A mobility research group needs a two-seat flying car prototype with propellers. It must show on the group's own test ground that one vehicle can drive to a take-off spot, lift two people for a short hop and drive away. One occupant drives it on the road; a pilot on the ground flies it by radio. It runs outdoors in fair weather, on paved ground.

The group has its own chargers, hangar and flight software, and wants a bare, open vehicle whose parts it can reach and change. A stop control within the driver's reach must cut every drive without relying on software. Road drive and flight drive must never be live together. The loss of any one motor or battery in the air must still allow a controlled landing.

This is a middle-priced prototype: money may go into what keeps it flying, not into finish. The builder is a small aluminium welding and machining shop. It cannot pay for moulds or dies at this volume, and has one skilled welder.

| Target or limit | Value |
|---|---|
| Yearly volume | 2 |
| Payload | two people, 130 kg together |
| Take-off mass | 480 kg at most |
| Plan size, ready to fly (hangar door and bay) | 3.8 × 3.8 m at most |
| Battery voltage (existing chargers) | 88.8 V nominal |
| Electrical power in hover | 117 kW |
| Hover time, with a fifth of the charge left | 3 min at least |
| Greatest lift | 1.3 times take-off weight at least |
| Road speed on the level | 50 km/h at least |
| Parking, laden | holds on a 15 % slope |

---

**What the hop asks for**

The pieces are estimated at 270 kg, so 400 kg with two people. The cables come on top, so I size everything at 430 kg. That is 430 × 9.81 = 4,218 N of lift in hover. At 1.43 times that, which I take as the peak, four lifting points carry 1,508 N each. On the ground the hard cases are a bump at 2.3 g on the rear springs and a driver who steadies himself on the steering wheel with 300 N.

**Eight rotors in a 3.8 m square**

Four large single rotors are the simplest layout, but when one stops the opposite corner can't be balanced. Eight separate rotors can balance a loss. Set in a ring within a 3.8 m square they could be about 1.1 m across, and would hover on less power than stacked ones. They need eight arms, though, and two of the discs would nearly meet just ahead of the driver's feet.

I stack the eight in four coaxial pairs, with 1,194 mm propellers. The pods stand 2,170 mm apart across the car and 2,160 mm along it, so the discs cover about 3,365 × 3,355 mm. Between the front and rear discs 966 mm stays open for boarding.

**Two people in line**

Side by side, the driver's outer foot would be some 400 mm off the centreline and within 100 mm of a blade circle in plan. In tandem, 585 mm apart, both people sit above two rails at 400 mm centres. The batteries lie flat on the floor beneath them.

**Motors without gears**

Hover takes about 40 N·m at 2,850 rpm from an upper motor and 39 N·m at 3,330 rpm from a lower one: 11.9 and 13.5 kW. The bought stator and magnet ring are rated at 42 N·m for five minutes and 62 N·m at peak. A reducer would allow a smaller motor, but adds eight gear sets that can fail, so the propellers are driven directly. The price is a thin margin: 40 of 42 N·m is 95 %, and the 40 is an estimate. A bench run has to confirm it, or a larger stator must go in.

Each shaft runs in two 6004 bearings in a turned 6061 base. The base has air holes right through it, and the lower motors' printed PA12 cowls are slotted to let the wash into the windings. A plate clamps each bought carbon propeller, so that its screw heads don't sink into the laminate.

**Beams that are welded at the root and bolted at the pod**

A bolted arm root would have to pass 1,508 N × 0.75 m = 1.13 kN·m. At the pod's flange the same thrust has a lever of only 51 mm, or 77 N·m. So the beams are welded into the frame, and each pod unbolts. Two 15.9 mm motor plates, three cut side frames and the arm's flange make its cage.

The beams are 6061 box, 88.9 × 50.8 × 4.76 mm. The weakest place is the rear beam over its legs, where a 35 mm cable way opens the lower wall beside a lightening hole: 1,508 N × 885 mm over a section modulus of about 16,900 mm³ gives 79 MPa. Beside a weld 6061 keeps about 110 MPa. That is enough for a static pull; fatigue has to be tested.

Between the wheels the front beam dips by 147 mm, which brings it down to the tops of the suspension struts. A straight beam would need towers under it.

**Three wheels**

A fourth wheel with a second hub motor adds 17 kg before its arm. I use two steered front wheels and one driven rear wheel. At 50 km/h, with an assumed drag area of 1.5 m², air takes 174 N and rolling 63 N. On a 243 mm tyre that is 58 N·m, against the hub motor's 70 N·m rating. The cost is cornering: the inner front wheel lifts at about 0.4 g. A swerve can tip the car. Tyres slide at about 0.8 g, so the 880 mm front track must at least double, on double wishbones, as the lower blades would sweep between wider struts and the beam. The new tipping limit, the wheels' room under the blades and the lift that they cost there have to be worked out.

The front has struts over lower wishbones, the rear a welded swing arm with two coil-overs. The steering rack moves 47 mm each way for 450° of the wheel. A second universal joint and a splined slip coupling take up the errors of a hand-welded frame.

**Four batteries, each with its own pair of motors**

Hover at 117 kW draws 117,000 / 88.8 / 4 = 330 A from each pack on average. Each has a 630 A fuse and a 500 A contactor, joined by short copper bars, and feeds two motors on diagonally opposite arms, which turn opposite ways. If a pack drops out, six rotors remain and need about 53 N·m each. That is above the 42 N·m rating but under the peak, so it is for landing only.

The stop button opens both 12 V channels that hold the contactors in. The mode switch feeds either the four rotor contactors or the road contactor. No software is in that circuit.

The rotors' power cables run inside the rails, braces, rear legs and beams, with a grommet wherever they pass through a tube's wall. The motor controllers sit on the backs of the arms, over their cable ways. The outer ones lie under the discs, the inner ones only about half, so their cooling has to be tested. TPE plugs shut the rails' ends, which serve as hand holes for drawing the cables.

**Making two a year**

Nothing here pays for a die. The frame is sawn box and laser-cut plate, TIG welded in one jig. Turned and milled pieces start from stock bar. Brackets that need a bend are 5052, which folds cold. Knuckles are milled from 7075; axles and motor shafts are turned from 42CrMo4 that is sold already hardened. Dampers, rack, drum brakes, caliper, wheels, seats, packs and controllers are bought.

**Order of assembly and service**

The frame is welded first, then fitted with grommets, pedals, steering, front corners and rear wheel. Cables are drawn before the controllers and pods close their ways. Packs, switchgear and the avionics deck go in from above, then the seats. The propellers go on last, after the directions and the stop circuit have been checked. The avionics hood lifts 45 mm and slides out sideways with the seats in place.

**Check against the brief**

The model that follows doesn't have the wider front, the blade guard, the seat belts with their anchors or the second contactors with their feedback contacts yet; all four hold up its release.

- Volume: met; two a year need one welding jig and no moulds or dies.
- Payload: met at rest; both seats together are designed for 1,300 N. The 2.3 g bump makes 2.3 × 1,275 = 2,933 N, for which they must be worked out.
- Take-off mass: not shown yet; about 430 kg against 480 kg, before the four missing items above, whose mass has to be worked out; to be weighed. Above 430 × 42 / 40 = 451 kg the upper motors would pass their rating in hover, so these four may add only 21 kg.
- Plan size: met, about 3,365 × 3,355 mm over the blades against 3.8 × 3.8 m.
- Voltage: met, 88.8 V.
- Hover power: to be tested. The shafts need 4 × (11.9 + 13.5) = 102 kW, which leaves 13 % of 117 kW for losses.
- Hover time: 4 × 88.8 V × 29 Ah = 10.3 kWh; four fifths of it at 117 kW lasts 4.2 minutes. The front packs, which feed the lower rotors, draw 6 % more than the mean and last 4.0 minutes. Met if the power holds.
- Greatest lift: estimated at 1.43 times, with 60 N·m on the upper motors; to be tested.
- Road speed: met by calculation; the drag is to be tested.
- Parking: to be tested. A 15 % slope asks for 626 N at the rear tyre, or 152 N·m at the disc.
- Stop and separate drives: met by the wiring as long as every contactor opens. One that welds shut would defeat both, so each needs a second one in series, and feedback contacts that lock out both drives once either has welded. The reach has only 0.05 m to spare on an assumed arm, so it stays open. On the dash bar itself the button would lie about 0.8 m ahead of the seat's back, and a short driver reaches about 0.7 m. Two welded arms hold its panel 150 mm further aft, which leaves about 0.65 m and brings it over the knees; its reach is to be tested with a short driver, and the knee room with a tall one.
- Landing after a loss: to be tested, tethered and unmanned first. A lost pack stops two rotors. If both turned the same way, the other six couldn't balance that and the car would also yaw, so each pack drives one rotor of each hand, and three of each hand remain. These six lift at most 6 / 8 × 1.43 = 1.07 times the take-off weight, which leaves little for control, and nothing at 461 kg. A lost motor costs as much, as the opposite pod must throttle back to match. The control margin has to be worked out, and stronger motors chosen if it is too small. With one pack gone, a front pack gives up to 330 × 1.06 × (4/3)^1.5 = 539 A. A 400 A fuse would allow only a short descent; the 630 A fuses carry this until touchdown. The packs stand 700 A at peak; how long they, the contactors and the cables bear the 539 A is to be checked, and so is whether fuses of this size clear a short before the 10 mm² leads to the road drive's combiner burn.
- Radio flight in fair weather: the model has a radio link; its range, a lost link and the wind limit are to be tested.
- Cost: not costed yet; prices for the bought units have to be gathered.

The weak spots are the motors' 5 % margin in hover, the low cornering limit and the unguarded blades, whose tips pass about 350 mm from the rear seat in plan. An arm reaches that far, so a mesh guard must stand between both seats and the discs; its height, the way past it for boarding and its mass have to be worked out.

design.py (build123d, millimetres) builds the pieces and their assembly, and ends with product, the parts list, where each made piece names the folder of its shop programs. Its other words: bodies: what moves as one, the first standing still; joins: how the copies of a body hold; joints: a tree, each at 0 in the pose drawn; stops: copies that meet at the end of a range; loops: pins that close a linkage; couples: gears, screws, belts and cables; followers: pushed along until they touch; rolls: how it runs on the floor; springs: their two ends; cables: drawn only; order: each copy with the way it comes from, and how far; show: about six seconds of the product at work; along: threaded on before the wire is fixed; carries: the load of its use; yearly: how many are made in a year; spec: the ratings, loads, sizes and flows of such a product; drives: what moves each axis; tools: tool points with their payload; balances: it walks, flies, swims or balances. Part 1 of 5:

FILE: design.py
"""Two-seat flying car: a welded aluminium tricycle with four coaxial rotor pairs.

x runs to the vehicle's left, y aft from the front axle, z up from the floor.
"""

from collections import defaultdict
from functools import cache
from math import atan2, cos, degrees, pi, radians, sin, tan
from typing import NamedTuple

from build123d import *


ORIGIN, LEFT, AFT, UP = Vector(0, 0, 0), Vector(1, 0, 0), Vector(0, 1, 0), Vector(0, 0, 1)
SIDES = {"left": 1, "right": -1}
ON_FACE = (Align.CENTER, Align.CENTER, Align.MIN)
PITCH = {3: 0.5, 4: 0.7, 5: 0.8, 6: 1, 8: 1.25, 10: 1.5, 12: 1.75}  # ISO coarse threads
CLEAR = {3: 3.4, 4: 4.5, 5: 5.5, 6: 6.6, 8: 9, 10: 11, 12: 13}  # ISO 273 clearance holes
FINE = 1.5  # pitch of the M16 and M20 shaft threads
LEAD_IN = 0.5
PRESS, SLIP = 0.02, 0.03  # a shaft's interference or clearance


class Bore(NamedTuple):
    """A hole from its mouth inward; tap is the length of its thread, and a pointed one ends in the drill's cone."""

    at: tuple
    along: tuple
    d: float
    depth: float
    tap: float = 0
    ream: bool = False
    pointed: bool = False
    fine: float = 0  # the pitch of a thread that isn't coarse

    @property
    def pitch(self):
        return self.fine or PITCH[self.d]


class Member:
    """A length of box section from a to b. Its ends are cut on planes with the given normals; its depth lies toward `across`."""

    def __init__(self, section, a, b, cut_a=None, cut_b=None, across=UP, holes=(), vent=False):
        a, b = Vector(a), Vector(b)
        self.section, self.a, self.b, self.length, self.axis = section, a, b, (b - a).length, (b - a).normalized()
        self.plane = Plane(a, x_dir=self.axis, z_dir=self.axis.cross(across))
        self.place = self.plane.location
        normals = [self.local(a + Vector(n if n is not None else self.axis)) for n in (cut_a, cut_b)]
        self.cuts = [n / n.X for n in normals]
        self.holes = [h._replace(at=tuple(self.local(h.at)), along=tuple(self.local(a + Vector(h.along)))) for h in holes]
        if vent:  # lets the air out of a tube that welding shuts at both ends
            self.holes.append(Bore((self.length / 2, -section[0] / 2, 0), (0, 1, 0), 3, section[2]))

    def local(self, point):
        return self.plane.to_local_coords(Vector(point))

    def point(self, y=None, z=None):
        """The place on the centre line at that y or z."""
        return self.a + self.axis * ((y - self.a.Y) / self.axis.Y if z is None else (z - self.a.Z) / self.axis.Z)


def at(origin, z=UP, x=None):
    return Plane(Vector(origin), x_dir=x, z_dir=z).location


def spot(place, x=0, y=0, z=0):
    return (place * Pos(x, y, z)).position


def way(place, x=0, y=0, z=0):
    return spot(place, x, y, z) - place.position


def polar(r, angle):
    return r * cos(radians(angle)), r * sin(radians(angle))


def ring_of(r, count, first=0):
    return [polar(r, first + 360 * k / count) for k in range(count)]


def chamfered(outline):
    """A turned outline (r, z); a third number breaks that corner by so much."""
    points = []
    for k, (r, z, *size) in enumerate(outline):
        corner = Vector(r, z)
        near = [Vector(*outline[(k + step) % len(outline)][:2]) for step in (-1, 1)]
        points += [corner + (p - corner).normalized() * size[0] for p in near] if size else [corner]
    return [(p.X, p.Y) for p in points]


# ---------------------------------------------------------------- frame sizes
T2, T3, T5, T6, T8, T10, T13 = 2.28, 3.04, 4.76, 6.35, 7.94, 9.53, 12.7  # stock sheet and plate
WALL, TUBE_CORNER = 3, 1
BEAM, RAIL, LEG, POST = (88.9, 50.8, T5), (50.8, 50.8, WALL), (44.45, 44.45, WALL), (38.1, 38.1, WALL)
STRUT, LIGHT, SWING = (31.75, 31.75, WALL), (25.4, 25.4, 2), (44.45, 25.4, T5)

POD_X, FRONT_Y, REAR_Y, BEAM_Z = 1085, 25, 2185, 885
DIP_X, DIP_Z, RISER_ANGLE = 215, 738, 50
SHOULDER_X = DIP_X + (BEAM_Z - DIP_Z) / tan(radians(RISER_ANGLE))
BEAM_HOLE, DIP_HOLE, HOLE_PITCH, ARM_HOLE_X = 50, 40, 70, 820
CAGE, CAGE_HIGH, PLATE_T = 101.6, 100, 15.875
ARM_END = POD_X - CAGE / 2 - T8
BEAM_UNDER, DIP_UNDER, BEAM_INSIDE = BEAM_Z - BEAM[0] / 2, DIP_Z - BEAM[0] / 2, BEAM[0] / 2 - BEAM[2]

RAIL_X, RAIL_LOW, RAIL_HIGH = 200, 270, 378
RAIL_FRONT, RAMP_FOOT, RAMP_TOP, RAIL_END = 328, 1075, 1425, 1990
RAIL_IN, LOW_TOP, HIGH_TOP = RAIL_X - RAIL[1] / 2, RAIL_LOW + RAIL[0] / 2, RAIL_HIGH + RAIL[0] / 2
FLOOR_TOP, FLOOR_END, HIGH_UNDER = RAIL_LOW - RAIL[0] / 2, 1735, RAIL_HIGH - RAIL[0] / 2
FLOOR_T = T5
FLOOR_UNDER = FLOOR_TOP - FLOOR_T
KEEL_Z, CROSS_HALF = FLOOR_UNDER - LEG[0] / 2, 250
CROSS_YS = (RAIL_FRONT + LEG[0] / 2, FLOOR_END - LEG[0] / 2)
RIB_YS = (850, 1530)  # floor ribs under the packs
NOSE_X, NOSE_FRONT, NOSE_CROSS_Y, POST_FOOT, DIAGONAL_FOOT, DIAGONAL_Z, TOWER_CROSS_Z = 140, -62, -16, -38, 288, 440, 630
BRACE_FOOT, BRACE_X, BRACE_Z = 450, 168, 730
DASH_Y, DASH_Z, DASH_HALF, STAY_X, STAY_FOOT = 290, 845, 275, 252, 150
REAR_CROSS_Y, LEG_FOOT, REAR_STRUT_X = 1765, 1955, 125
SIDE_PLATE_X, SIDE_PLATE_FRONT, DRAIN_FRONT, DRAIN_PITCH, DRAIN = 217, 1150, 1230, 90, (24, 4)
GUSSET_END, GUSSET_FOOT, GUSSET_HOLE, LUG, LUG_LEAN, LUG_Z = 1905, 256, (1806, 338), (32, 46), 35, 812
HEEL_FRONT = 100
CABLE_HOLE, FLANGE_WAY, LANE_YS = 40, 35, (1175, 1225)  # cable ways in the ramps and inside the joints, each with a grommet
# The rotor controllers lie on the back of the arms, in the rotors' wash, each over two cable ways
ESC, ESC_XS, ESC_Z, ESC_WAY, ESC_FOOT, ESC_WELL = (180, 56, 40), (496, 690), BEAM_Z - 14, 68, 5, 16
ESC_SCREWS = [(x, y) for x in (-40, 40) for y in (-20, 20)]
AERIAL_X, AERIAL, AERIAL_FOOT, AERIAL_SCREWS = 120, (56, 16), 5, (-20, 20)
RACK_BOLT_X, SLEEVE_D, SLEEVE_WALL = 35, 14.287, 2.5


def beam_hole(x, y, z, d):
    return Bore((x, y - BEAM[1] / 2, z), AFT, d, BEAM[1])


def arm_holes(y, s):
    """Three lightening holes, and in the back wall the cable ways and screws of two controllers."""
    holes, back = [beam_hole(s * (ARM_HOLE_X + k * HOLE_PITCH), y, BEAM_Z, BEAM_HOLE) for k in range(3)], y + BEAM[1] / 2
    holes += [Bore((s * (x + dx), back, ESC_Z), -AFT, FLANGE_WAY, BEAM[2]) for x in ESC_XS for dx in (-ESC_WAY, ESC_WAY)]
    return holes + [Bore((s * (x + dx), back, ESC_Z + dz), -AFT, 4, BEAM[2], BEAM[2]) for x in ESC_XS for dx, dz in ESC_SCREWS]


def under_beam(section, x, foot):
    """A prop of the rear beam, tapped on both sides for the screw of a lug."""
    a, b = Vector(x, foot, HIGH_TOP), Vector(x, REAR_Y, BEAM_UNDER)
    screw = Member(section, a, b).point(z=LUG_Z)
    return Member(section, a, b, UP, UP, AFT, [Bore(screw + LEFT * s * (section[1] / 2), LEFT * -s, 6, WALL, WALL) for s in (1, -1)])


DIP_CORNER, SHOULDER = Vector(DIP_X, FRONT_Y, DIP_Z), Vector(SHOULDER_X, FRONT_Y, BEAM_Z)
RISE = (SHOULDER - DIP_CORNER).normalized()
BEAM_MITRE = RISE + LEFT
BEAM_CENTRE = Member(BEAM, (-DIP_X, FRONT_Y, DIP_Z), DIP_CORNER, (BEAM_MITRE.X, 0, -BEAM_MITRE.Z), BEAM_MITRE,
                     holes=[beam_hole((k - 1.5) * HOLE_PITCH, FRONT_Y, DIP_Z, DIP_HOLE) for k in range(4)]
                     + [Bore((s * BRACE_X, FRONT_Y + BEAM[1] / 2, BRACE_Z), -AFT, FLANGE_WAY, BEAM[2]) for s in (1, -1)])
BEAM_RISER = Member(BEAM, DIP_CORNER, SHOULDER, BEAM_MITRE, BEAM_MITRE, holes=[beam_hole(*(DIP_CORNER + SHOULDER) / 2, BEAM_HOLE)])
FRONT_ARMS = {s: Member(BEAM, (s * SHOULDER_X, FRONT_Y, BEAM_Z), (s * ARM_END, FRONT_Y, BEAM_Z), (s * BEAM_MITRE.X, 0, BEAM_MITRE.Z), holes=arm_holes(FRONT_Y, s)) for s in (1, -1)}
REAR_BEAM = Member(BEAM, (-ARM_END, REAR_Y, BEAM_Z), (ARM_END, REAR_Y, BEAM_Z),
                   holes=[beam_hole((k - 2.5) * HOLE_PITCH, REAR_Y, BEAM_Z, BEAM_HOLE) for k in range(6)] + arm_holes(REAR_Y, 1) + arm_holes(REAR_Y, -1)
                   + [Bore((s * RAIL_X, REAR_Y, BEAM_UNDER), UP, FLANGE_WAY, BEAM[2]) for s in (1, -1)])

RAMP_SLOPE = (RAIL_HIGH - RAIL_LOW) / (RAMP_TOP - RAMP_FOOT)
RAIL_MITRE = Vector(0, 1, RAMP_SLOPE).normalized() + AFT
LANE_ZS = [RAIL_LOW + (y - RAMP_FOOT) * RAMP_SLOPE for y in LANE_YS]
MID_RAIL = Member(RAIL, (RAIL_X, RAIL_FRONT, RAIL_LOW), (RAIL_X, RAMP_FOOT, RAIL_LOW), None, RAIL_MITRE, holes=[Bore((RAIL_X, BRACE_FOOT, LOW_TOP), -UP, FLANGE_WAY, WALL)])
RAMPS = {s: Member(RAIL, (s * RAIL_X, RAMP_FOOT, RAIL_LOW), (s * RAIL_X, RAMP_TOP, RAIL_HIGH), RAIL_MITRE, RAIL_MITRE,
                   holes=[Bore((s * RAIL_IN, y, z), LEFT * s, CABLE_HOLE, WALL) for y, z in zip(LANE_YS, LANE_ZS)]) for s in (1, -1)}
REAR_RAIL = Member(RAIL, (RAIL_X, RAMP_TOP, RAIL_HIGH), (RAIL_X, RAIL_END, RAIL_HIGH), RAIL_MITRE, holes=[Bore((RAIL_X, LEG_FOOT, HIGH_TOP), -UP, FLANGE_WAY, WALL)])
FLOOR_CROSS = Member(LEG, (-CROSS_HALF, 0, KEEL_Z), (CROSS_HALF, 0, KEEL_Z))
FLOOR_RIB = Member(LIGHT, (-RAIL_X, 0, FLOOR_UNDER - LIGHT[0] / 2), (RAIL_X, 0, FLOOR_UNDER - LIGHT[0] / 2), vent=True)
REAR_CROSS = Member(RAIL, (-RAIL_IN, REAR_CROSS_Y, RAIL_HIGH), (RAIL_IN, REAR_CROSS_Y, RAIL_HIGH), vent=True)
DROP_STRUT = Member(LIGHT, (RAIL_X, CROSS_YS[1], FLOOR_TOP), (RAIL_X, REAR_CROSS_Y, HIGH_UNDER), UP, UP, AFT, vent=True)
REAR_LEG, REAR_STRUT = under_beam(LEG, RAIL_X, LEG_FOOT), under_beam(STRUT, REAR_STRUT_X, REAR_CROSS_Y)

NOSE_RAIL = Member(LEG, (NOSE_X, NOSE_FRONT, KEEL_Z), (NOSE_X, RAIL_FRONT, KEEL_Z), vent=True)
NOSE_CROSS = Member(LEG, (LEG[1] / 2 - NOSE_X, NOSE_CROSS_Y + LEG[1] / 2, KEEL_Z), (NOSE_X - LEG[1] / 2, NOSE_CROSS_Y + LEG[1] / 2, KEEL_Z),
                    holes=[Bore((s * RACK_BOLT_X, NOSE_CROSS_Y, KEEL_Z), AFT, 14.5, LEG[1]) for s in (1, -1)], vent=True)
TOWER_POST = Member(POST, (NOSE_X, POST_FOOT, FLOOR_UNDER), (NOSE_X, FRONT_Y, DIP_UNDER), UP, UP, AFT, vent=True)
POST_BACK, POST_IN = TOWER_POST.plane.y_dir, NOSE_X - POST[1] / 2
DIAGONAL = Member(POST, (NOSE_X, DIAGONAL_FOOT, FLOOR_UNDER), TOWER_POST.point(z=DIAGONAL_Z) + POST_BACK * (POST[0] / 2), UP, POST_BACK, vent=True)
TOWER_CROSS = Member(STRUT, *[(s * POST_IN, TOWER_POST.point(z=TOWER_CROSS_Z).Y, TOWER_CROSS_Z) for s in (-1, 1)], across=TOWER_POST.axis, vent=True)
BRACES = {s: Member(LEG, (s * RAIL_X, BRACE_FOOT, LOW_TOP), (s * BRACE_X, FRONT_Y + BEAM[1] / 2, BRACE_Z), UP, AFT, AFT) for s in (1, -1)}
DASH_BAR = Member(STRUT, (-DASH_HALF, DASH_Y, DASH_Z), (DASH_HALF, DASH_Y, DASH_Z),
                  holes=[Bore((AERIAL_X + x, DASH_Y, DASH_Z + STRUT[0] / 2), -UP, 4, WALL, WALL) for x in AERIAL_SCREWS])
STAYS = {s: Member(LIGHT, b.point(y=STAY_FOOT) + b.plane.y_dir * (LEG[0] / 2), (s * STAY_X, DASH_Y, DASH_Z - STRUT[0] / 2), b.plane.y_dir, UP, AFT, vent=True) for s, b in BRACES.items()}

# ---------------------------------------------------------------- seat sizes
SEAT_YS, SEAT_BOLTS, SEAT_BOLT_Z, SEAT_SIDE = (721, 1306), 290, 100, 240  # side mounts: four M8, 290 apart
PEDESTAL, REAR_PEDESTAL, REAR_PEDESTAL_Y = (50, 50.8), (64, 70), 1835  # length of the top, height
PEDESTAL_W, PEDESTAL_LEAN, PEDESTAL_BEND = 44, 25, 4
SEAT_BAR, SEAT_BAR_SPAN = (38.1, 15.875), (-20, 390)
SEAT_BAR_HOLES = [Bore((0, y, SEAT_BAR[1]), -UP, 8, SEAT_BAR[1], SEAT_BAR[1]) for y in (0, SEAT_BOLTS)]
SEAT_ZS = (LOW_TOP + PEDESTAL[1], HIGH_TOP + SEAT_BAR[1])
MOUNT_LONG, MOUNT_TOP, MOUNT_FOOT, MOUNT_BEND = 350, 122, 62, 6
# Bucket seat, from the front lip to the top of the headrest: shell (y, z), bolster edge (y, z), half width, thickness of the middle
SEAT_ROWS = [(-84, 72, -88, 104, 170, 22), (-62, 54, -72, 124, 218, 46), (-20, 44, -34, 158, 234, 52), (50, 36, 30, 196, 240, 52), (140, 28, 110, 218, 238, 50),
             (235, 22, 180, 240, 234, 48), (312, 36, 228, 268, 232, 46), (356, 100, 266, 306, 230, 44), (388, 214, 312, 372, 230, 44), (420, 340, 346, 450, 238, 44),
             (442, 470, 354, 535, 262, 44), (456, 575, 368, 610, 260, 46), (466, 645, 396, 660, 204, 48), (474, 700, 410, 708, 152, 50), (482, 760, 420, 763, 136, 52),
             (484, 806, 430, 807, 116, 46), (480, 834, 440, 834, 80, 34), (470, 844, 452, 844, 42, 14)]
SEAT_WALL, BEZEL = 40, (10, 3)  # the rims of the belt slots: width, height

# ---------------------------------------------------------------- pod sizes; z from the face that the motor stands on
MOTOR_D, MOTOR_HIGH, MOTOR_SPIGOT, SPIGOT_HIGH = 148, 62, 48, 3
MOTOR_BOLTS, (LEAD_WAY, *MOTOR_VENTS), LEAD_WAY_D, VENT_D = ring_of(38, 4, 60), ring_of(38, 4, 195), 24, 20
BASE_D, BASE_FLANGE, HUB_D, HUB_TOP = 110, 5, 104, 42  # the flange ends inside the windings, so that air reaches them
B6004, B6205 = (20, 42, 12, 27), (25, 52, 15, 33.6)  # bore, outside, width, inner ring
MOTOR_BEARING_ZS = (-SPIGOT_HIGH, HUB_TOP - B6004[2])
STATOR_D, STACK, STATOR_SLOTS, MAGNETS, RING_WALL, RING_FOOT, RING_TOP = 136, 40, 36, 42, 2.5, 4, 53
STACK_Z, STATOR_SCREWS, STATOR_LUG = BASE_FLANGE + STACK / 2, ring_of(45, 2, 60), 3
RING_BORE, RING_FLANGE, RING_SCREWS, BELL_RIM = 130, 4.5, ring_of(69, 6, 30), 4
WASHER_T, BEARING_FLOAT = 3, 0.1
SHAFT_FLANGE, FLANGE_FOOT, BELL_SEAT, SHAFT_END, SHAFT_THREAD = 56, 47, 55, -28, 16
PROP_PILOT, PROP_BOLTS = 16, ring_of(23, 4, 45)  # propeller face: four M6 on 46, pilot 16
PROP_R, PROP_HUB, PROP_HUB_D, CAP_D, CAP_T = 597, 24, 84, 80, 6
BELL_VENT, CAP_SLOT = (54, 14, 6, 32), (29, 10, 4, 34)  # arc slots: radius, width, count, degrees between the centres of each one's round ends
COWL_D, COWL_WALL, COWL_DEEP, COWL_GAP, DROP = 166, 2.5, 50, 3, 14
COWL_VENT = (64, 12, 6, 38)  # arc slots in the cowl's back, which lead the rotors' wash through the windings
FLANGE_BOLT_Y, FRAME_BOLT_X, FRAME_WINDOW, FRAME_BAR = 40, 28, (25, 70), 6
CAGE_BOLT_Z = CAGE_HIGH / 2 - PLATE_T / 2
FLANGE_HOLES = [Bore((s * FLANGE_BOLT_Y, v * CAGE_BOLT_Z, T8), -UP, 8.4, T8) for s in (1, -1) for v in (1, -1)]
# Blade: radius, chord, thickness, pitch angle, how far the leading edge stands ahead
BLADE_ROWS = [(15, 74, 21, 0, 37), (48, 80, 21, 2, 40), (85, 86, 19, 9, 42), (130, 100, 18, 17, 46), (190, 112, 15, 18, 50), (260, 115, 13, 16, 51), (330, 111, 11, 13, 50),
              (400, 103, 9, 11, 47), (470, 91, 8, 10, 41), (525, 78, 6, 9, 33), (565, 62, 5, 8, 23), (588, 49, 4, 8, 15), (PROP_R, 38, 3, 8, 8)]
# Each pod: side, y, hand of the upper rotor (1 is anticlockwise from above), where the upper and the lower blades point
PODS = {"front left": (1, FRONT_Y, -1, 72, 6), "front right": (-1, FRONT_Y, 1, 107, 18), "rear left": (1, REAR_Y, -1, 118, 2), "rear right": (-1, REAR_Y, 1, 47, 82)}
# A pack feeds one level of two diagonally opposite pods; these turn opposite ways, so that a lost pack leaves no yaw.

MOTOR_SEAT_R, WHEEL_SEAT_R = (B6004[1] - PRESS) / 2, (B6205[1] - PRESS) / 2  # N7 seats of the 6004 and 6205 bearings
# The motor's bearings have C3 clearance, and retaining compound in their seats for when the base is hot. The lower one is pressed in
# until its inner ring meets the spacer, just short of its shoulder; the inner rings slide on, and the nut clamps them.
LOW_SHOULDER, JOURNAL_R = B6004[2] - SPIGOT_HIGH + BEARING_FLOAT, (B6004[0] - PRESS / 2) / 2
MOTOR_BASE_OUTLINE = chamfered([
    (MOTOR_SEAT_R, -SPIGOT_HIGH, LEAD_IN), (MOTOR_SPIGOT / 2 - SLIP, -SPIGOT_HIGH, LEAD_IN), (MOTOR_SPIGOT / 2 - SLIP, 0), (BASE_D / 2, 0, LEAD_IN), (BASE_D / 2, BASE_FLANGE, LEAD_IN),
    (HUB_D / 2, BASE_FLANGE), (HUB_D / 2, HUB_TOP, 1), (MOTOR_SEAT_R, HUB_TOP, LEAD_IN), (MOTOR_SEAT_R, MOTOR_BEARING_ZS[1]),
    (19, MOTOR_BEARING_ZS[1]), (19, LOW_SHOULDER), (MOTOR_SEAT_R, LOW_SHOULDER)])
STATOR_SCREW_HOLES = [Bore((x, y, HUB_TOP), -UP, 5, 14, 11) for x, y in STATOR_SCREWS]
MOTOR_BOLT_HOLES = [Bore((x, y, 0), UP, 8, 22, 17) for x, y in MOTOR_BOLTS]
SHAFT_TOP = MOTOR_HIGH + PROP_HUB + CAP_T - 1
MOTOR_SHAFT_OUTLINE = chamfered([
    (0, SHAFT_END), (SHAFT_THREAD / 2, SHAFT_END, 1), (SHAFT_THREAD / 2, 2.5 - SPIGOT_HIGH), (JOURNAL_R, 2.5 - SPIGOT_HIGH, LEAD_IN), (JOURNAL_R, HUB_TOP), (13, HUB_TOP), (13, FLANGE_FOOT),
    (SHAFT_FLANGE / 2, FLANGE_FOOT, LEAD_IN), (SHAFT_FLANGE / 2, BELL_SEAT, LEAD_IN), (PROP_PILOT / 2 + PRESS, BELL_SEAT), (PROP_PILOT / 2 + PRESS, MOTOR_HIGH - 1.5),
    (PROP_PILOT / 2 - SLIP, MOTOR_HIGH - 1), (PROP_PILOT / 2 - SLIP, SHAFT_TOP, 1), (0, SHAFT_TOP)])
MOTOR_SHAFT_HOLES = [Bore((x, y, BELL_SEAT), -UP, 6, BELL_SEAT - FLANGE_FOOT, BELL_SEAT - FLANGE_FOOT) for x, y in PROP_BOLTS]
BELL_SPIGOT, BELL_FOOT = RING_BORE / 2 - SLIP, RING_TOP - 3
BELL_OUTLINE = chamfered([
    (PROP_PILOT / 2, BELL_SEAT, LEAD_IN), (40, BELL_SEAT), (62, RING_TOP), (62, BELL_FOOT), (BELL_SPIGOT, BELL_FOOT, LEAD_IN), (BELL_SPIGOT, RING_TOP), (MOTOR_D / 2, RING_TOP),
    (MOTOR_D / 2, RING_TOP + BELL_RIM, LEAD_IN), (64, RING_TOP + BELL_RIM), (PROP_HUB_D / 2 + 1, MOTOR_HIGH), (PROP_PILOT / 2, MOTOR_HIGH, LEAD_IN)])
CAP_OUTLINE = chamfered([(PROP_PILOT / 2, 0, LEAD_IN), (CAP_D / 2, 0, LEAD_IN), (CAP_D / 2, CAP_T, 2), (PROP_PILOT / 2, CAP_T, LEAD_IN)])
COWL_SEAT, COWL_STEP = 104, 112
DROP_RING_OUTLINE = chamfered([
    (20, -DROP - SPIGOT_HIGH), (MOTOR_SPIGOT / 2 - SLIP, -DROP - SPIGOT_HIGH, LEAD_IN), (MOTOR_SPIGOT / 2 - SLIP, -DROP), (CAGE / 2, -DROP, LEAD_IN), (CAGE / 2, -7), (COWL_STEP / 2, -7, 2),
    (COWL_STEP / 2, -COWL_GAP), (COWL_SEAT / 2, -COWL_GAP), (COWL_SEAT / 2, 0, LEAD_IN), (MOTOR_SPIGOT / 2, 0, LEAD_IN), (MOTOR_SPIGOT / 2, -4), (20, -4)])


def motor_face_holes(top, depth):
    return [Bore((x, y, top), -UP, d, depth) for points, d in ((MOTOR_BOLTS, CLEAR[8]), (MOTOR_VENTS, VENT_D), ([LEAD_WAY], LEAD_WAY_D)) for x, y in points]


MOTOR_PLATE_EDGE_HOLES = [Bore((-CAGE / 2, s * FLANGE_BOLT_Y, -PLATE_T / 2), LEFT, 8, 17, 14.5) for s in (1, -1)] + [
    Bore(tuple(spot(Rot(0, 0, turn), CAGE / 2, s * FRAME_BOLT_X, -PLATE_T / 2)), -way(Rot(0, 0, turn), 1), 5, 13, 11.5) for turn in (-90, 0, 90) for s in (1, -1)]


def sleeve_outline(bore, outside, length, edge=LEAD_IN):
    return chamfered([(bore / 2, 0, edge), (outside / 2, 0, edge), (outside / 2, length, edge), (bore / 2, length, edge)])


MOTOR_SPACER_OUTLINE = sleeve_outline(B6004[0] + 0.5, 25, MOTOR_BEARING_ZS[1] - MOTOR_BEARING_ZS[0] - B6004[2], 0.3)
MOTOR_WASHER_OUTLINE = sleeve_outline(SHAFT_THREAD + 0.3, B6004[3] - 0.5, WASHER_T, 0.3)

# ---------------------------------------------------------------- front corner; x from the middle of the car, z from the axle
TYRE_R, TYRE_W, HALF_TRACK, RIM_R, RIM_LIP, RIM_W, RIM_FACE = 254, 145, 440, 152.4, 166, 102, 475  # 145/70 R12 on 12 x 4.00B
WHEEL_BOLTS, WHEEL_PILOT = ring_of(50, 4), 60  # wheel face: four M12 on 100, pilot 60
COVER_WINDOWS, COVER_WINDOW_R, COVER_TURN = 8, 134, 15
CASTER, BALL_X, BALL_Z, STRUT_TOP, STRUT_LEAN = 3, 360, -92, (228, 408), 11
KNUCKLE_T, KNUCKLE_OUT, KNUCKLE_IN, KNUCKLE_TOE, BALL_NECK = 38.1, 395, 350, 308, 25
KNUCKLE_FOOT = BALL_Z + BALL_NECK + T10
ARM_SCREW_X, TORQUE_SCREW_Z = 322, 34
TIE_X, TIE_Y, TIE_NECK = 386, -95, 22  # outboard of the ball joint, so that the inner wheel steers 31 degrees and the outer 28
STRUT_PLACE = Pos(STRUT_TOP[0], 0, STRUT_TOP[1]) * Rot(0, -STRUT_LEAN, 0)
STRUT_BOLTS, STRUT_EAR, STRUT_SEATS, MOUNT_BOLT_Y = ((42, -345), (42, -290)), 5, (-205, -40), 48
STRUT_TRAVEL, SHOCK_TRAVEL, STRUT_BUFFER, SHOCK_BUFFER = (-12, 64), (-14, 48), 35, 40  # rebound and bump of the empty car, and the buffers' lengths
# The front springs alone resist roll: at 46 N/mm the laden car leans 8 degrees a g. The rear ones, at 42 N/mm, sag 25 of 62 mm laden and carry 2.3 g.
FRONT_SPRING, REAR_SPRING = (10, 84, 5.5, 179, STRUT_SEATS[1] - STRUT_SEATS[0]), (8, 56, 9, 177, 160)  # wire, outside, coils, free, fitted
KNUCKLE_OUTLINE = [(KNUCKLE_TOE, KNUCKLE_FOOT), (KNUCKLE_OUT, KNUCKLE_FOOT), (KNUCKLE_OUT, 52),
                   *[(spot(STRUT_PLACE, u, 0, v).X, spot(STRUT_PLACE, u, 0, v).Z) for u, v in ((58, -272), (26, -272), (26, -364))],
                   (KNUCKLE_IN, 30), (KNUCKLE_IN, -32), (KNUCKLE_TOE, -37)]
KNUCKLE_BOLTS, KNUCKLE_BOLT_D = [(spot(STRUT_PLACE, u, 0, v).X, spot(STRUT_PLACE, u, 0, v).Z) for u, v in STRUT_BOLTS], 12.2
STUB_D, STUB_THREAD, BACK_PLATE_T, HUB_BEARING_XS, HUB_FLANGE, DRUM_HAT = 22, 20, 4, (415, 462), 12, 6
KNUCKLE_HOLES = [Bore((KNUCKLE_OUT, 0, 0), -LEFT, STUB_D, KNUCKLE_OUT - KNUCKLE_IN, ream=True), Bore((KNUCKLE_OUT, 0, TORQUE_SCREW_Z), -LEFT, 10, 24, 20),
                 Bore((BALL_X, 0, KNUCKLE_FOOT), UP, 12, 28, 24), Bore((ARM_SCREW_X, 0, KNUCKLE_FOOT), UP, 10, 24, 24)]
STUB_SPAN, HUB_FACE, HUB_NUT_X = (KNUCKLE_IN - 26, 507), RIM_FACE - DRUM_HAT, HUB_BEARING_XS[1] + B6205[2]
STUB_OUTLINE = chamfered([
    (0, STUB_SPAN[0]), (STUB_THREAD / 2, STUB_SPAN[0], 1), (STUB_THREAD / 2, KNUCKLE_IN + 4), (STUB_D / 2 - SLIP / 2, KNUCKLE_IN + 4, LEAD_IN),
    (STUB_D / 2 - SLIP / 2, KNUCKLE_OUT + BACK_PLATE_T), (16.5, KNUCKLE_OUT + BACK_PLATE_T, LEAD_IN), (16.5, HUB_BEARING_XS[0], LEAD_IN),
    ((B6205[0] - PRESS / 2) / 2, HUB_BEARING_XS[0]), ((B6205[0] - PRESS / 2) / 2, HUB_NUT_X - 2.5, LEAD_IN), (STUB_THREAD / 2, HUB_NUT_X - 2.5), (STUB_THREAD / 2, STUB_SPAN[1], 1), (0, STUB_SPAN[1])])
HUB_SPAN = (HUB_BEARING_XS[0] - 2, RIM_FACE + 7)
HUB_OUTLINE = chamfered([
    (WHEEL_SEAT_R, HUB_SPAN[0], LEAD_IN), (32, HUB_SPAN[0], 1), (32, HUB_FACE - HUB_FLANGE, 3), (63, HUB_FACE - HUB_FLANGE, 1), (63, HUB_FACE, LEAD_IN), (WHEEL_PILOT / 2 - SLIP, HUB_FACE),
    (WHEEL_PILOT / 2 - SLIP, HUB_SPAN[1], 1), (WHEEL_SEAT_R, HUB_SPAN[1], LEAD_IN), (WHEEL_SEAT_R, HUB_BEARING_XS[1]), (23, HUB_BEARING_XS[1]), (23, HUB_BEARING_XS[0] + B6205[2]),
    (WHEEL_SEAT_R, HUB_BEARING_XS[0] + B6205[2])])
HUB_HOLES = [Bore((x, y, HUB_FACE), -UP, 12, HUB_FLANGE, HUB_FLANGE) for x, y in WHEEL_BOLTS]
HUB_SPACER_OUTLINE = sleeve_outline(B6205[0] + 0.5, 31, HUB_BEARING_XS[1] - HUB_BEARING_XS[0] - B6205[2], 0.3)
HUB_WASHER_OUTLINE = sleeve_outline(STUB_THREAD + 0.3, B6205[3] - 0.6, WASHER_T, 0.3)
CORNERS = {s: Pos(0, 0, TYRE_R) * Rot(-CASTER, 0, 0) * Rot(0, 0, 90 - 90 * s) for s in (1, -1)}
BALL, TOP_BALL, TIE_BALL = spot(CORNERS[1], BALL_X, 0, BALL_Z), spot(CORNERS[1], STRUT_TOP[0], 0, STRUT_TOP[1]), spot(CORNERS[1], TIE_X, TIE_Y, BALL_Z + BALL_NECK - TIE_NECK)
STRUT_PLATE = (92, 130)

BRACKET, BRACKET_LONG = (50.8, 53.975, T5), 40  # channel: width, legs, wall
BRACKET_GAP, PIVOT_DROP = BRACKET[0] - 2 * T5, KEEL_Z - LEG[0] / 2 - BALL.Z
BRACKET_HOLE = Bore((0, -BRACKET[0] / 2, PIVOT_DROP), AFT, 12.2, BRACKET[0])
BUSH_D, BUSH_SQUEEZE, BUSH_CORE, BUSH_LONG, PIVOT_SLEEVE_D, ARM_PIVOT_YS = 28, 0.6, 18, 34, 34.6, (-35, 185)
PIVOT_SLEEVE_OUTLINE = sleeve_outline(BUSH_D, PIVOT_SLEEVE_D, BUSH_LONG)
BALL_HOUSING, BALL_SCREWS = 36, ((-40, -12), (-40, 12))
CONTROL_ARM_HOLES = [Bore((x, y, T10), -UP, 8, T10, T10) for x, y in BALL_SCREWS]

# ---------------------------------------------------------------- steering
WHEEL_D, WHEEL_GRIP, WHEEL_DISH, COLUMN_RAKE, STEERING_LOCK = 335, 30, 30, 31, 450
COLUMN = at((0, 603, 953), (0, -cos(radians(COLUMN_RAKE)), -sin(radians(COLUMN_RAKE))), LEFT)  # z runs down the column, y points up
BOSS_D, BOSS_LONG, BOSS_BOLTS = 82, 85, ring_of(35, 6, 30)  # steering wheel face: six M5 on 70
SHAFT_D, SHAFT_SOCKET, PIN_D, PIN_IN, BOSS_SOCKET = 19.05, 30, 6, 15, 45
BLOCK_AT, BLOCK_LONG, BLOCK_W, BLOCK_SPAN, BLOCK_BOLTS = 262, 70, 44.45, (-19.975, 34), ((24, 13), (24, 57))
COLUMN_BUSH, COLLAR_D, COLLAR_LONG, YOKE_LONG = (25, 20, 31, 3), 38, 14, 57  # bush: seat, length, flange, its thickness
CROSS_AT = BLOCK_AT + BLOCK_LONG + COLUMN_BUSH[3] + 0.2 + YOKE_LONG
COLLAR_AT = BLOCK_AT - COLUMN_BUSH[3] - 0.2 - COLLAR_LONG
SHAFT_TOP_AT = WHEEL_DISH + BOSS_LONG - BOSS_SOCKET
UPPER_SHAFT_LONG = CROSS_AT - YOKE_LONG + SHAFT_SOCKET - SHAFT_TOP_AT
BOSS_OUTLINE = chamfered([(0, 0), (BOSS_D / 2, 0, 1), (BOSS_D / 2, BOSS_LONG, 4), (SHAFT_D / 2 + 0.025, BOSS_LONG, LEAD_IN), (SHAFT_D / 2 + 0.025, BOSS_LONG - BOSS_SOCKET), (0, BOSS_LONG - BOSS_SOCKET)])
BOSS_SCREW_HOLES = [Bore((x, y, 0), UP, 5, 17, 14) for x, y in BOSS_BOLTS]
YOKE_PIN, BOSS_PIN, BOSS_PIN_Z = 32, 50, BOSS_LONG - BOSS_SOCKET + PIN_IN
BOSS_PIN_WELLS = [Bore((s * BOSS_D / 2, 0, BOSS_PIN_Z), LEFT * -s, 10, 14, pointed=True) for s in (1, -1)]
BOSS_PIN_HOLE = Bore((14 - BOSS_D / 2, 0, BOSS_PIN_Z), LEFT, PIN_D, BOSS_D - 28, ream=True)
COLUMN_BUSH_OUTLINE = chamfered([(9.6, 0, 0.3), (COLUMN_BUSH[2] / 2, 0, 0.3), (COLUMN_BUSH[2] / 2, COLUMN_BUSH[3]), (COLUMN_BUSH[0] / 2 + 0.04, COLUMN_BUSH[3]),
                                 (COLUMN_BUSH[0] / 2 + 0.04, COLUMN_BUSH[1], LEAD_IN), (9.6, COLUMN_BUSH[1], 0.3)])
COLLAR_OUTLINE = sleeve_outline(SHAFT_D + 0.15, COLLAR_D, COLLAR_LONG)
COLLAR_HOLE = Bore((0, COLLAR_D / 2, COLLAR_LONG / 2), -AFT, 6, COLLAR_D / 2 - 5, COLLAR_D / 2 - 8)
BLOCK_HOLES = [Bore((-BLOCK_W / 2, y, z), LEFT, CLEAR[6], BLOCK_W) for y, z in BLOCK_BOLTS]

RACK_D, RACK_TAB, RACK_END, RACK_HALF, BOOT_END, PINION_R, PINION_OFFSET, PINION_LONG = 22, 10, 155, 55, 138, 6, 17.5, 100
RACK_AT = spot(CORNERS[1], 0, TIE_Y, BALL_Z + BALL_NECK + RACK_TAB / 2)
RACK_RATIO = radians(PINION_R)
RACK_TRAVEL = RACK_RATIO * STEERING_LOCK
CROSS_CENTRE = spot(COLUMN, z=CROSS_AT)
TO_CROSS = CROSS_CENTRE - RACK_AT
# The rack lies ahead of the axle, so the pinion meshes under it.
PINION_SLOPE = atan2(TO_CROSS.Z, TO_CROSS.Y) + atan2(PINION_OFFSET, (TO_CROSS.length**2 - PINION_OFFSET**2) ** 0.5)
PINION = at(RACK_AT + Vector(0, sin(PINION_SLOPE), -cos(PINION_SLOPE)) * PINION_OFFSET, (0, cos(PINION_SLOPE), sin(PINION_SLOPE)), LEFT)
PINION_TO_CROSS = (CROSS_CENTRE - PINION.position).length
# A second universal joint on the pinion and a splined slip coupling take up the welded frame's errors and its flexing
PINION_CROSS_AT, SOCKET_FLOOR = PINION_LONG - SHAFT_SOCKET + YOKE_LONG, YOKE_LONG - SHAFT_SOCKET
SPLINE_LONG, SLIP_SLEEVE, SLIP_TRAVEL = 100, (55, 160), 22
LOWER_SHAFT_LONG = PINION_TO_CROSS - PINION_CROSS_AT - 2 * SOCKET_FLOOR - SLIP_SLEEVE[1] + SHAFT_SOCKET
# The tie rod's two threads differ in pitch: each turn of it sets the toe by 0.25 mm, and two jam nuts hold it.
TIE_SHANK, TIE_THREAD, TIE_PITCHES, TIE_ROD_D = 40, (28, 58), {"Inner": 1.5, "Outer": 1.25}, 15.875
TIE_ROD_LONG = TIE_BALL.X - RACK_END - 2 * TIE_SHANK
TIE_ROD_HOLES = [Bore((0, 0, z), UP * v, 10, 31, 26, fine=pitch) for z, v, pitch in zip((0, TIE_ROD_LONG), (1, -1), TIE_PITCHES.values())]
TOMMY_HOLE = Bore((-TIE_ROD_D / 2, 0, TIE_ROD_LONG / 2), LEFT, 5, TIE_ROD_D)
TIE_ROD_OUTLINE = chamfered([(0, 0), (TIE_ROD_D / 2, 0, LEAD_IN), (TIE_ROD_D / 2, TIE_ROD_LONG, LEAD_IN), (0, TIE_ROD_LONG)])


def pin_hole(z):
    return Bore((-SHAFT_D / 2, 0, z), LEFT, PIN_D - PRESS, SHAFT_D, ream=True)


UPPER_SHAFT_HOLES, LOWER_SHAFT_HOLES = [[pin_hole(PIN_IN), pin_hole(length - PIN_IN)] for length in (UPPER_SHAFT_LONG, LOWER_SHAFT_LONG)]

# Bulkhead on the front of the tower: y runs up it, z forward
BULKHEAD = at(TOWER_POST.point(z=540) - LEFT * NOSE_X - POST_BACK * (POST[0] / 2), -POST_BACK, LEFT)
BULKHEAD_SIZE, BULKHEAD_WINDOW = (2 * NOSE_X + 10, 150), (50, 90)
# The brake hangs left of the steering shaft and the accelerator right of it, with 81 between their pads
PEDAL_XS, PEDAL_PADS, PEDAL_TILT, PEDAL_Y, PEDAL_BOLTS, PEDAL_PIVOT, PEDAL_SWING = (65, -65), (60, 38), 45, 30, (-22, 22), 35, 16
BULKHEAD_T, CYLINDER_Y, CYLINDER_BOLTS, TEE_AT, TEE = T8, -35, (-24, 24), (0, -62), (36, 18, 20)
RESERVOIR_AT, RESERVOIR_OUT, RESERVOIR_BOLTS = (-48, -5), 40, (-12, -28)
PANEL_X, PANEL_SIZE, SWITCH_XS, SWITCH_Y, SWITCH_D = 138, (172, 78), (-54, 4, 54), -12, 22  # stop, key and mode switch
PANEL_REACH, PANEL_ARM_XS = 150, (-60, 60)  # two arms bring the panel aft of the dash bar, to where a short driver reaches it
PANEL_ARM = Member(LIGHT, (PANEL_X, DASH_Y + STRUT[1] / 2, DASH_Z - 3), (PANEL_X, DASH_Y + STRUT[1] / 2 + PANEL_REACH, DASH_Z - 3), vent=True)
# Parking lever beside the right rail: x runs forward, y up, z outboard
LEVER = at((-RAIL_X - RAIL[1] / 2 - T13, 960, RAIL_LOW), -LEFT, -AFT)
LEVER_PAD, LEVER_BOLTS, LEVER_FOOT, LEVER_PLANE = ((-95, 20), 38.1), (-30, -80), 6, 50
LEVER_REST, LEVER_SWING, LEVER_ARM, LEVER_LONG = 15, 34, 30, 260
LEVER_PAD_HOLES = [Bore((x, 0, 0), -UP, 8, T13, T13) for x in LEVER_BOLTS]

# ---------------------------------------------------------------- rear corner
WHEELBASE, REAR_TYRE_R, REAR_TYRE_W, REAR_RIM_W = 2165, 243, 130, 89  # 130/70-12 on 12 x 3.50
REAR_AXLE = Vector(0, WHEELBASE, REAR_TYRE_R)
SWING_X, SWING_END, SWING_NOSE, SWING_CROSS_Y, SWING_ANGLES = 100, (2105, 292), 25, 1850, (-2.5, 8.7)
SWING_PIVOT = Vector(SWING_X, REAR_CROSS_Y, HIGH_UNDER - PIVOT_DROP)
SWING_TIP = Vector(SWING_X, *SWING_END)
SWING_TUBE = Member(SWING, SWING_PIVOT - (SWING_TIP - SWING_PIVOT).normalized() * SWING_NOSE, SWING_TIP, holes=[Bore(SWING_PIVOT + LEFT * (SWING[1] / 2), -LEFT, 35, SWING[1])], vent=True)
SWING_IN = SWING_X - SWING[1] / 2
SWING_CROSS = Member(POST, *[(s * SWING_IN, SWING_CROSS_Y, SWING_TUBE.point(y=SWING_CROSS_Y).Z) for s in (-1, 1)], across=SWING_TUBE.plane.y_dir, vent=True)
AXLE_SHOULDER, AXLE_FLATS, AXLE_COLLAR, AXLE_CABLE_X = SWING_IN - T13, 12, 30, -60  # hub motor axle: M16 with 12 flats; its cable leaves the collar
AXLE_NUT_X, TORQUE_PLATE_HOLE = SWING_IN + T8, Bore((-48, 4, T13), -UP, 8, T13, T13)
CALIPER_BOLTS = ((-108, -18), (-108, 12))
CALIPER_PIVOT, CALIPER_ARM, CALIPER_STOP = Vector(60, -106, -38), 40, Vector(99, -160, -38)  # its parking arm and the seat of the cable's sheath
CALIPER_SWING = LEVER_SWING * LEVER_ARM / CALIPER_ARM
DISC_D, DISC_T, DISC_X, DISC_PILOT, DISC_BOLTS = 190, 3.2, 56, 50, ring_of(35, 3)
SHOCK_Y, SHOCK_TOP_Z, SHOCK_BOSS, SHOCK_BOSS_D, SHOCK_THREAD, SHOCK_SEAT = 2078, 640, 20, 42, 12, 52
SHOCK_EYE = RAIL_X - LEG[1] / 2 - SWING_X - SWING[1] / 2 - 2 * SHOCK_BOSS
SHOCK_X = SWING_X + SWING[1] / 2 + SHOCK_BOSS + SHOCK_EYE / 2
SHOCK_LOW, SHOCK_HIGH = Vector(0, SHOCK_Y, SWING_TUBE.point(y=SHOCK_Y).Z), Vector(0, REAR_LEG.point(z=SHOCK_TOP_Z).Y, SHOCK_TOP_Z)
SHOCK_LONG = (SHOCK_HIGH - SHOCK_LOW).length
SHOCK_PIN, SHOCK_PIN_THREAD = 16, 18  # shoulder screw ISO 7379 16 x 25
# The boss's foot spans the tube's face, so that the damper's moment goes into the side walls.
SHOCK_BOSS_OUTLINE = chamfered([(SHOCK_THREAD / 2, 0), (SHOCK_BOSS_D / 2, 0, LEAD_IN), (SHOCK_BOSS_D / 2, 5), (13, SHOCK_BOSS), (SHOCK_THREAD / 2, SHOCK_BOSS)])

PACK, PACK_X, PACK_FACES = (164, 395, 106), 84, (1058, 1337)  # the packs' terminal ends face the bay between the seats
PACK_BOLTS, PACK_LID_BOLTS = [(x, -y) for x in (-60, 60) for y in (40, 335)], ((0, -22), (0, -230))
BUS_BAR, BUS_PITCH, POST_TOP, POST_D = (22, T5), 34, 63, 16  # two bars join pack, fuse and contactor, on posts of one height
PACK_PLUS, PACK_MINUS = (65, 12), (-15, 6, 88)
FUSE_STUDS, CONTACTOR_STUDS = (30, -30), (15, -15)  # inlet and outlet
FUSE_AT, FUSE_BOLTS = (PACK_PLUS[0] - FUSE_STUDS[0], PACK_PLUS[1] + BUS_PITCH), ((-16, 0), (16, 0))
CONTACTOR_AT, CONTACTOR_BOLTS = (FUSE_AT[0] + FUSE_STUDS[1] - BUS_PITCH - CONTACTOR_STUDS[0], FUSE_AT[1]), ((0, -18), (0, 18))
PACKS = {(s, end): Pos(s * PACK_X, y, FLOOR_TOP) * Rot(0, 0, 90 - 90 * end) for s in (1, -1) for end, y in zip((1, -1), PACK_FACES)}
BAY_Y, COMBINER = 1200, (220, 56, 26)
BRANCH_BOLTS, COMBINER_BOLTS = ((0, -12), (0, 12)), ((-90, 0), (90, 0))
BAY_UNITS = {"Combiner": ((0, BAY_Y), COMBINER_BOLTS), "Road fuse": ((126, BAY_Y), BRANCH_BOLTS), "Converter fuse": ((151, BAY_Y), BRANCH_BOLTS)}
FINDER_AT, FINDER_BOLTS, FINDER_WAY = (-140, BAY_Y), ((-15, 0), (15, 0)), 10
DECK_Z, DECK_HALF, DECK_SPAN, DECK_WAYS, DECK_WAY_D = FLOOR_TOP + PACK[2], 166, (1022, 1650), (BAY_Y, 1302), 50
DECK_TOP = DECK_Z + T2
HOOD_AT, HOOD, HOOD_WALL, HOOD_BOLTS = (0, 1178), (300, 184, 44), 2.5, [(x, y) for x in (-156, 156) for y in (-68, 32)]
BOARD_AT, BOARD, BOARD_BOLTS, STANDOFF = (-110, HOOD_AT[1]), (64, 170, 1.6), [(x, v * y) for x, y in ((-16, 80), (16, 80), (16, 27)) for v in (1, -1)], 8
# Molex Micro-Fit sockets along the board's edge, from its middle; the fifth coil is the road contactor's. Their pegs stand in holes of 3.
BOARD_PLUGS = {**{f"coil {k + 1}": 11 * (k - 2) for k in range(5)}, **{f"{name} {channel}": y * v for name, y in (("switches", 38), ("controller", 56.5), ("supply", 72)) for channel, v in zip("AB", (-1, 1))}}
PIN_X, PEG_OUT, PEG_YS = BOARD[0] / 2 - 9, 4.32, {"coil": [0], "supply": [0], "controller": [-2.35, 2.35], "switches": [-3.85, 3.85]}
STANDOFF_HOLES = [Bore((BOARD_AT[0] + x, BOARD_AT[1] + y, T2), -UP, 4.2, T2) for x, y in BOARD_BOLTS]
CLINCH_HOLES = [Bore((HOOD_AT[0] + x, HOOD_AT[1] + y, T2), -UP, 5.4, T2) for x, y in HOOD_BOLTS]
# Units on the deck: places, size, screw, screws from the middle
DECK_UNITS = {"Flight controller": ([(90, 1185)], (46, 90, 26), 3, ((0, -35), (0, 35))), "Converter": ([(105, 1305)], (110, 60, 26), 3, ((-45, 0), (45, 0))),
              "Backup battery": ([(0, 1107), (0, 1249)], (86, 34, 26), 3, ((-33, 0), (33, 0))), "Road contactor": ([(-90, 1305)], None, 5, CONTACTOR_BOLTS)}
ROAD_Y, ROAD_CONTROLLER, ROAD_FLANGE = PACK_FACES[1] - PACK_LID_BOLTS[1][1], (150, 150, 48), 4
FLOOR_HOLES = [(spot(pack * Pos(*origin), x, y), CLEAR[d]) for pack in PACKS.values() for origin, bolts, d in (((0, 0), PACK_BOLTS, 6), (FUSE_AT, FUSE_BOLTS, 5), (CONTACTOR_AT, CONTACTOR_BOLTS, 5)) for x, y in bolts]
FLOOR_HOLES += [(spot(Pos(*centre), x, y), CLEAR[5]) for centre, bolts in BAY_UNITS.values() for x, y in bolts]
FLOOR_HOLES += [(spot(Pos(*FINDER_AT), x, y), CLEAR[3]) for x, y in FINDER_BOLTS] + [(Vector(*FINDER_AT), FINDER_WAY)]


# ================================================================ features that many pieces share
def drill(holes):
    """Cuts the holes from the part being built. A thread has its major diameter, and its tap drill runs on beyond it."""
    cutters = []
    for h in holes:
        mouth = Plane(Vector(h.at) - Vector(h.along).normalized() * 0.01, z_dir=h.along)
        cutters.append(Solid.make_cylinder(h.d / 2, (h.tap or h.depth) + 0.02, mouth))
        if 0 < h.tap < h.depth:
            cutters.append(Solid.make_cylinder((h.d - h.pitch) / 2, h.depth + 0.01, mouth))
        if h.pointed:
            cutters.append(Solid.make_cone(h.d / 2, 0, 0.3 * h.d, mouth.offset(h.depth + 0.02)))
    if cutters:
        add(cutters, mode=Mode.SUBTRACT)


def spun(outline, mode=Mode.ADD, rounded=0):
    """Revolves an outline (r, z) about z into the part being built."""
    with BuildSketch(Plane.XZ) as section:
        with BuildLine():
            Polyline(outline, close=True)
        make_face()
        if rounded:
            fillet(section.vertices(), rounded)
    revolve(section.sketch, Axis.Z, mode=mode)


def rod(d, z0, z1, place=Location(), mode=Mode.ADD):
    add(Solid.make_cylinder(d / 2, z1 - z0, Plane(place * Pos(0, 0, z0))), mode=mode)


def block(xs, ys, zs, radius=0, axis=Axis.Z, place=Location(), mode=Mode.ADD):
    solid = Solid.make_box(xs[1] - xs[0], ys[1] - ys[0], zs[1] - zs[0], Plane((xs[0], ys[0], zs[0])))
    if radius:
        solid = solid.fillet(radius, solid.edges().filter_by(axis) if axis else solid.edges())
    add(solid.moved(place), mode=mode)


def outline_of(points, radius):
    """A polygon with rounded corners, as a face for the sketch being built."""
    face = Face(Wire.make_polygon(points))
    face = face if face.normal_at().Z > 0 else Face(Wire.make_polygon(points[::-1]))
    return face.fillet_2d(radius, face.vertices()) if radius else face


def round_holes(points, d):
    with Locations(*[tuple(p)[:2] for p in points]):
        Circle(d / 2, mode=Mode.SUBTRACT)


def arc_slots(radius, width, count, sweep):
    with BuildSketch() as slots:
        for k in range(count):
            middle = 360 * k / count
            SlotArc(Edge.make_three_point_arc(*[polar(radius, middle + a) for a in (-sweep / 2, 0, sweep / 2)]), width)
    return slots.sketch


def tube(member):
    """Box section, mitred at both ends and drilled."""
    depth, width, wall = member.section
    with BuildPart() as piece:
        with BuildSketch(Plane.YZ.offset(-depth)):
            RectangleRounded(depth, width, TUBE_CORNER)
            Rectangle(depth - 2 * wall, width - 2 * wall, mode=Mode.SUBTRACT)
        extrude(amount=member.length + 2 * depth)
        split(bisect_by=Plane(ORIGIN, z_dir=member.cuts[0]), keep=Keep.TOP)
        split(bisect_by=Plane((member.length, 0, 0), z_dir=member.cuts[1]), keep=Keep.BOTTOM)
        drill(member.holes)
    return piece.part


def turned(outline, holes=()):
    with BuildPart() as piece:
        spun(outline)
        drill(holes)
    return piece.part


ALONG_X, ALONG_Y = Rot(0, 90, 0), Rot(-90, 0, 0)

# ================================================================ the welded frame
def make_beam_centre():
    return tube(BEAM_CENTRE)


def make_beam_riser():
    return tube(BEAM_RISER)


def make_front_arm():
    return tube(FRONT_ARMS[1])


def make_right_front_arm():
    return tube(FRONT_ARMS[-1])


def make_rear_beam():
    return tube(REAR_BEAM)


def make_mid_rail():
    return tube(MID_RAIL)


def make_left_ramp():
    return tube(RAMPS[1])


def make_right_ramp():
    return tube(RAMPS[-1])


def make_rear_rail():
    return tube(REAR_RAIL)


def make_floor_cross():
    return tube(FLOOR_CROSS)


def make_floor_rib():
    return tube(FLOOR_RIB)


def make_rear_cross():
    return tube(REAR_CROSS)


def make_drop_strut():
    return tube(DROP_STRUT)


def make_rear_leg():
    return tube(REAR_LEG)


def make_rear_strut():
    return tube(REAR_STRUT)


def make_nose_rail():
    return tube(NOSE_RAIL)


def make_nose_cross():
    return tube(NOSE_CROSS)


def make_tower_post():
    return tube(TOWER_POST)


def make_tower_cross():
    return tube(TOWER_CROSS)


def make_diagonal():
    return tube(DIAGONAL)


def make_left_brace():
    return tube(BRACES[1])


def make_right_brace():
    return tube(BRACES[-1])


def make_dash_bar():
    return tube(DASH_BAR)


def make_panel_arm():
    return tube(PANEL_ARM)


def make_left_stay():
    return tube(STAYS[1])


def make_right_stay():
    return tube(STAYS[-1])


def pedestal_sides(top, high):
    """The flat of the top, and a leg from its bend to the rail."""
    lean = radians(PEDESTAL_LEAN)
    return top - 2 * (PEDESTAL_BEND + T3) * tan(pi / 4 - lean / 2), (high - T3 - PEDESTAL_BEND * (1 - sin(lean))) / cos(lean)


def pedestal(top, high):
    """A strip bent to a trapezium, which is open to the side."""
    flat, leg = pedestal_sides(top, high)
    with BuildPart() as piece:
        with BuildSketch(Plane.YZ):
            with Locations((0, high - T3 / 2)):
                Rectangle(flat, T3)
            for s in (1, -1):
                centre, down = Vector(s * flat / 2, high - T3 - PEDESTAL_BEND), Vector(polar(leg, s * PEDESTAL_LEAN - 90))
                inside, outside = [[centre + Vector(polar(r, 90 - s * (90 - PEDESTAL_LEAN) * k / 2)) for k in range(3)] for r in (PEDESTAL_BEND, PEDESTAL_BEND + T3)]
                with BuildLine():
                    ThreePointArc(inside)
                    ThreePointArc(outside)
                    Line(inside[0], outside[0])
                    Polyline(inside[2], inside[2] + down, outside[2] + down, outside[2])
                make_face()
        extrude(amount=PEDESTAL_W / 2, both=True)
        drill([Bore((0, 0, high), -UP, CLEAR[8], T3)])
    return piece.part


def make_pedestal():
    return pedestal(*PEDESTAL)


def make_rear_pedestal():
    return pedestal(*REAR_PEDESTAL)


def tube_cap(section):
    """Shuts a tube's end, and leaves a step for the weld."""
    with BuildPart() as cap:
        with BuildSketch():
            RectangleRounded(section[0] - 2, section[1] - 2, 2)
        extrude(amount=T2)
    return cap.part


def make_rail_cap():
    """A ribbed plug, drawn as sold. It goes in last: the open end is the hand hole for the grommet and the cables."""
    bore = RAIL[0] / 2 - WALL
    with BuildPart() as cap:
        block((-RAIL[0] / 2, RAIL[0] / 2), (-RAIL[1] / 2, RAIL[1] / 2), (0, T2), 2)
        block((1 - bore, bore - 1), (1 - bore, bore - 1), (-12, 0), 2)
        for z in (-4, -8):
            block((-bore - 0.3, bore + 0.3), (-bore - 0.3, bore + 0.3), (z - 1.5, z), 2)
        block((3 - bore, bore - 3), (3 - bore, bore - 3), (-12, 0), 2, mode=Mode.SUBTRACT)
    return cap.part


def make_nose_cap():
    return tube_cap(LEG)


def make_dash_cap():
    return tube_cap(STRUT)


def make_rib_cap():
    return tube_cap(LIGHT)


def make_swing_cap():
    return tube_cap(SWING)


def make_floor():
    with BuildPart() as floor:
        with BuildSketch():
            with Locations((0, (RAIL_FRONT + FLOOR_END) / 2)):
                RectangleRounded(2 * RAIL_X + RAIL[1] + 8, FLOOR_END - RAIL_FRONT, 4)
            for d in {d for _, d in FLOOR_HOLES}:
                round_holes([p for p, size in FLOOR_HOLES if size == d], d)
        extrude(amount=FLOOR_T)
    return floor.part


def make_side_plate():
    """Closes the wedge between floor and rail; drawn in (y, z)."""
    ramp_under = lambda y: RAIL_LOW + (y - RAMP_FOOT) * RAMP_SLOPE - RAIL[0] / 2 * (1 + RAMP_SLOPE**2) ** 0.5
    knee = RAMP_TOP + (HIGH_UNDER - ramp_under(RAMP_TOP)) / RAMP_SLOPE
    with BuildPart() as plate:
        with BuildSketch():
            add(outline_of([(SIDE_PLATE_FRONT, FLOOR_TOP), (CROSS_YS[1] - 30, FLOOR_TOP), (REAR_CROSS_Y - 30, HIGH_UNDER), (knee, HIGH_UNDER), (SIDE_PLATE_FRONT, ramp_under(SIDE_PLATE_FRONT))], 0))
            with Locations(*[(DRAIN_FRONT + k * DRAIN_PITCH, FLOOR_TOP) for k in range(4)]):
                RectangleRounded(DRAIN[0], 2 * DRAIN[1], 2, mode=Mode.SUBTRACT)
        extrude(amount=T3)
    return plate.part


def make_rail_gusset():
    """Fills the corner behind the drop strut; drawn in (y, z)."""
    behind = lambda z: (DROP_STRUT.point(z=z).Y + LIGHT[0] / 2 / DROP_STRUT.axis.Z, z)
    with BuildPart() as plate:
        with BuildSketch():
            add(outline_of([behind(GUSSET_FOOT), (behind(GUSSET_FOOT)[0] + 16, GUSSET_FOOT), (GUSSET_END, HIGH_UNDER - 6), (GUSSET_END, HIGH_UNDER), behind(HIGH_UNDER)], 0))
            round_holes([GUSSET_HOLE], 12)
        extrude(amount=T3)
    return plate.part


def make_beam_lug():
    """Doubles a prop's wall under the rear beam; drawn in (y, z) from its screw, which is only nipped up to hold it for welding."""
    top = BEAM_UNDER - LUG_Z
    with BuildPart() as lug:
        with BuildSketch() as face:
            add(outline_of([(s * LUG[0] / 2 + z * tan(radians(LUG_LEAN)), z) for s, z in ((-1, top - LUG[1]), (1, top - LUG[1]), (1, top), (-1, top))], 0))
            fillet(face.vertices().group_by(Axis.Y)[0], 10)
            Circle(CLEAR[6] / 2, mode=Mode.SUBTRACT)
        extrude(amount=T5)
    return lug.part


def make_heel_plate():
    """Floors the nose between its rails, where the driver's heels stand."""
    with BuildPart() as plate:
        with BuildSketch():
            with Locations((0, (HEEL_FRONT + RAIL_FRONT) / 2)):
                RectangleRounded(2 * NOSE_X - LEG[1], RAIL_FRONT - HEEL_FRONT, 4)
        extrude(amount=T5)
    return plate.part


def make_lever_pad():
    with BuildPart() as pad:
        block(LEVER_PAD[0], (-LEVER_PAD[1] / 2, LEVER_PAD[1] / 2), (-T13, 0))
        drill(LEVER_PAD_HOLES)
    return pad.part
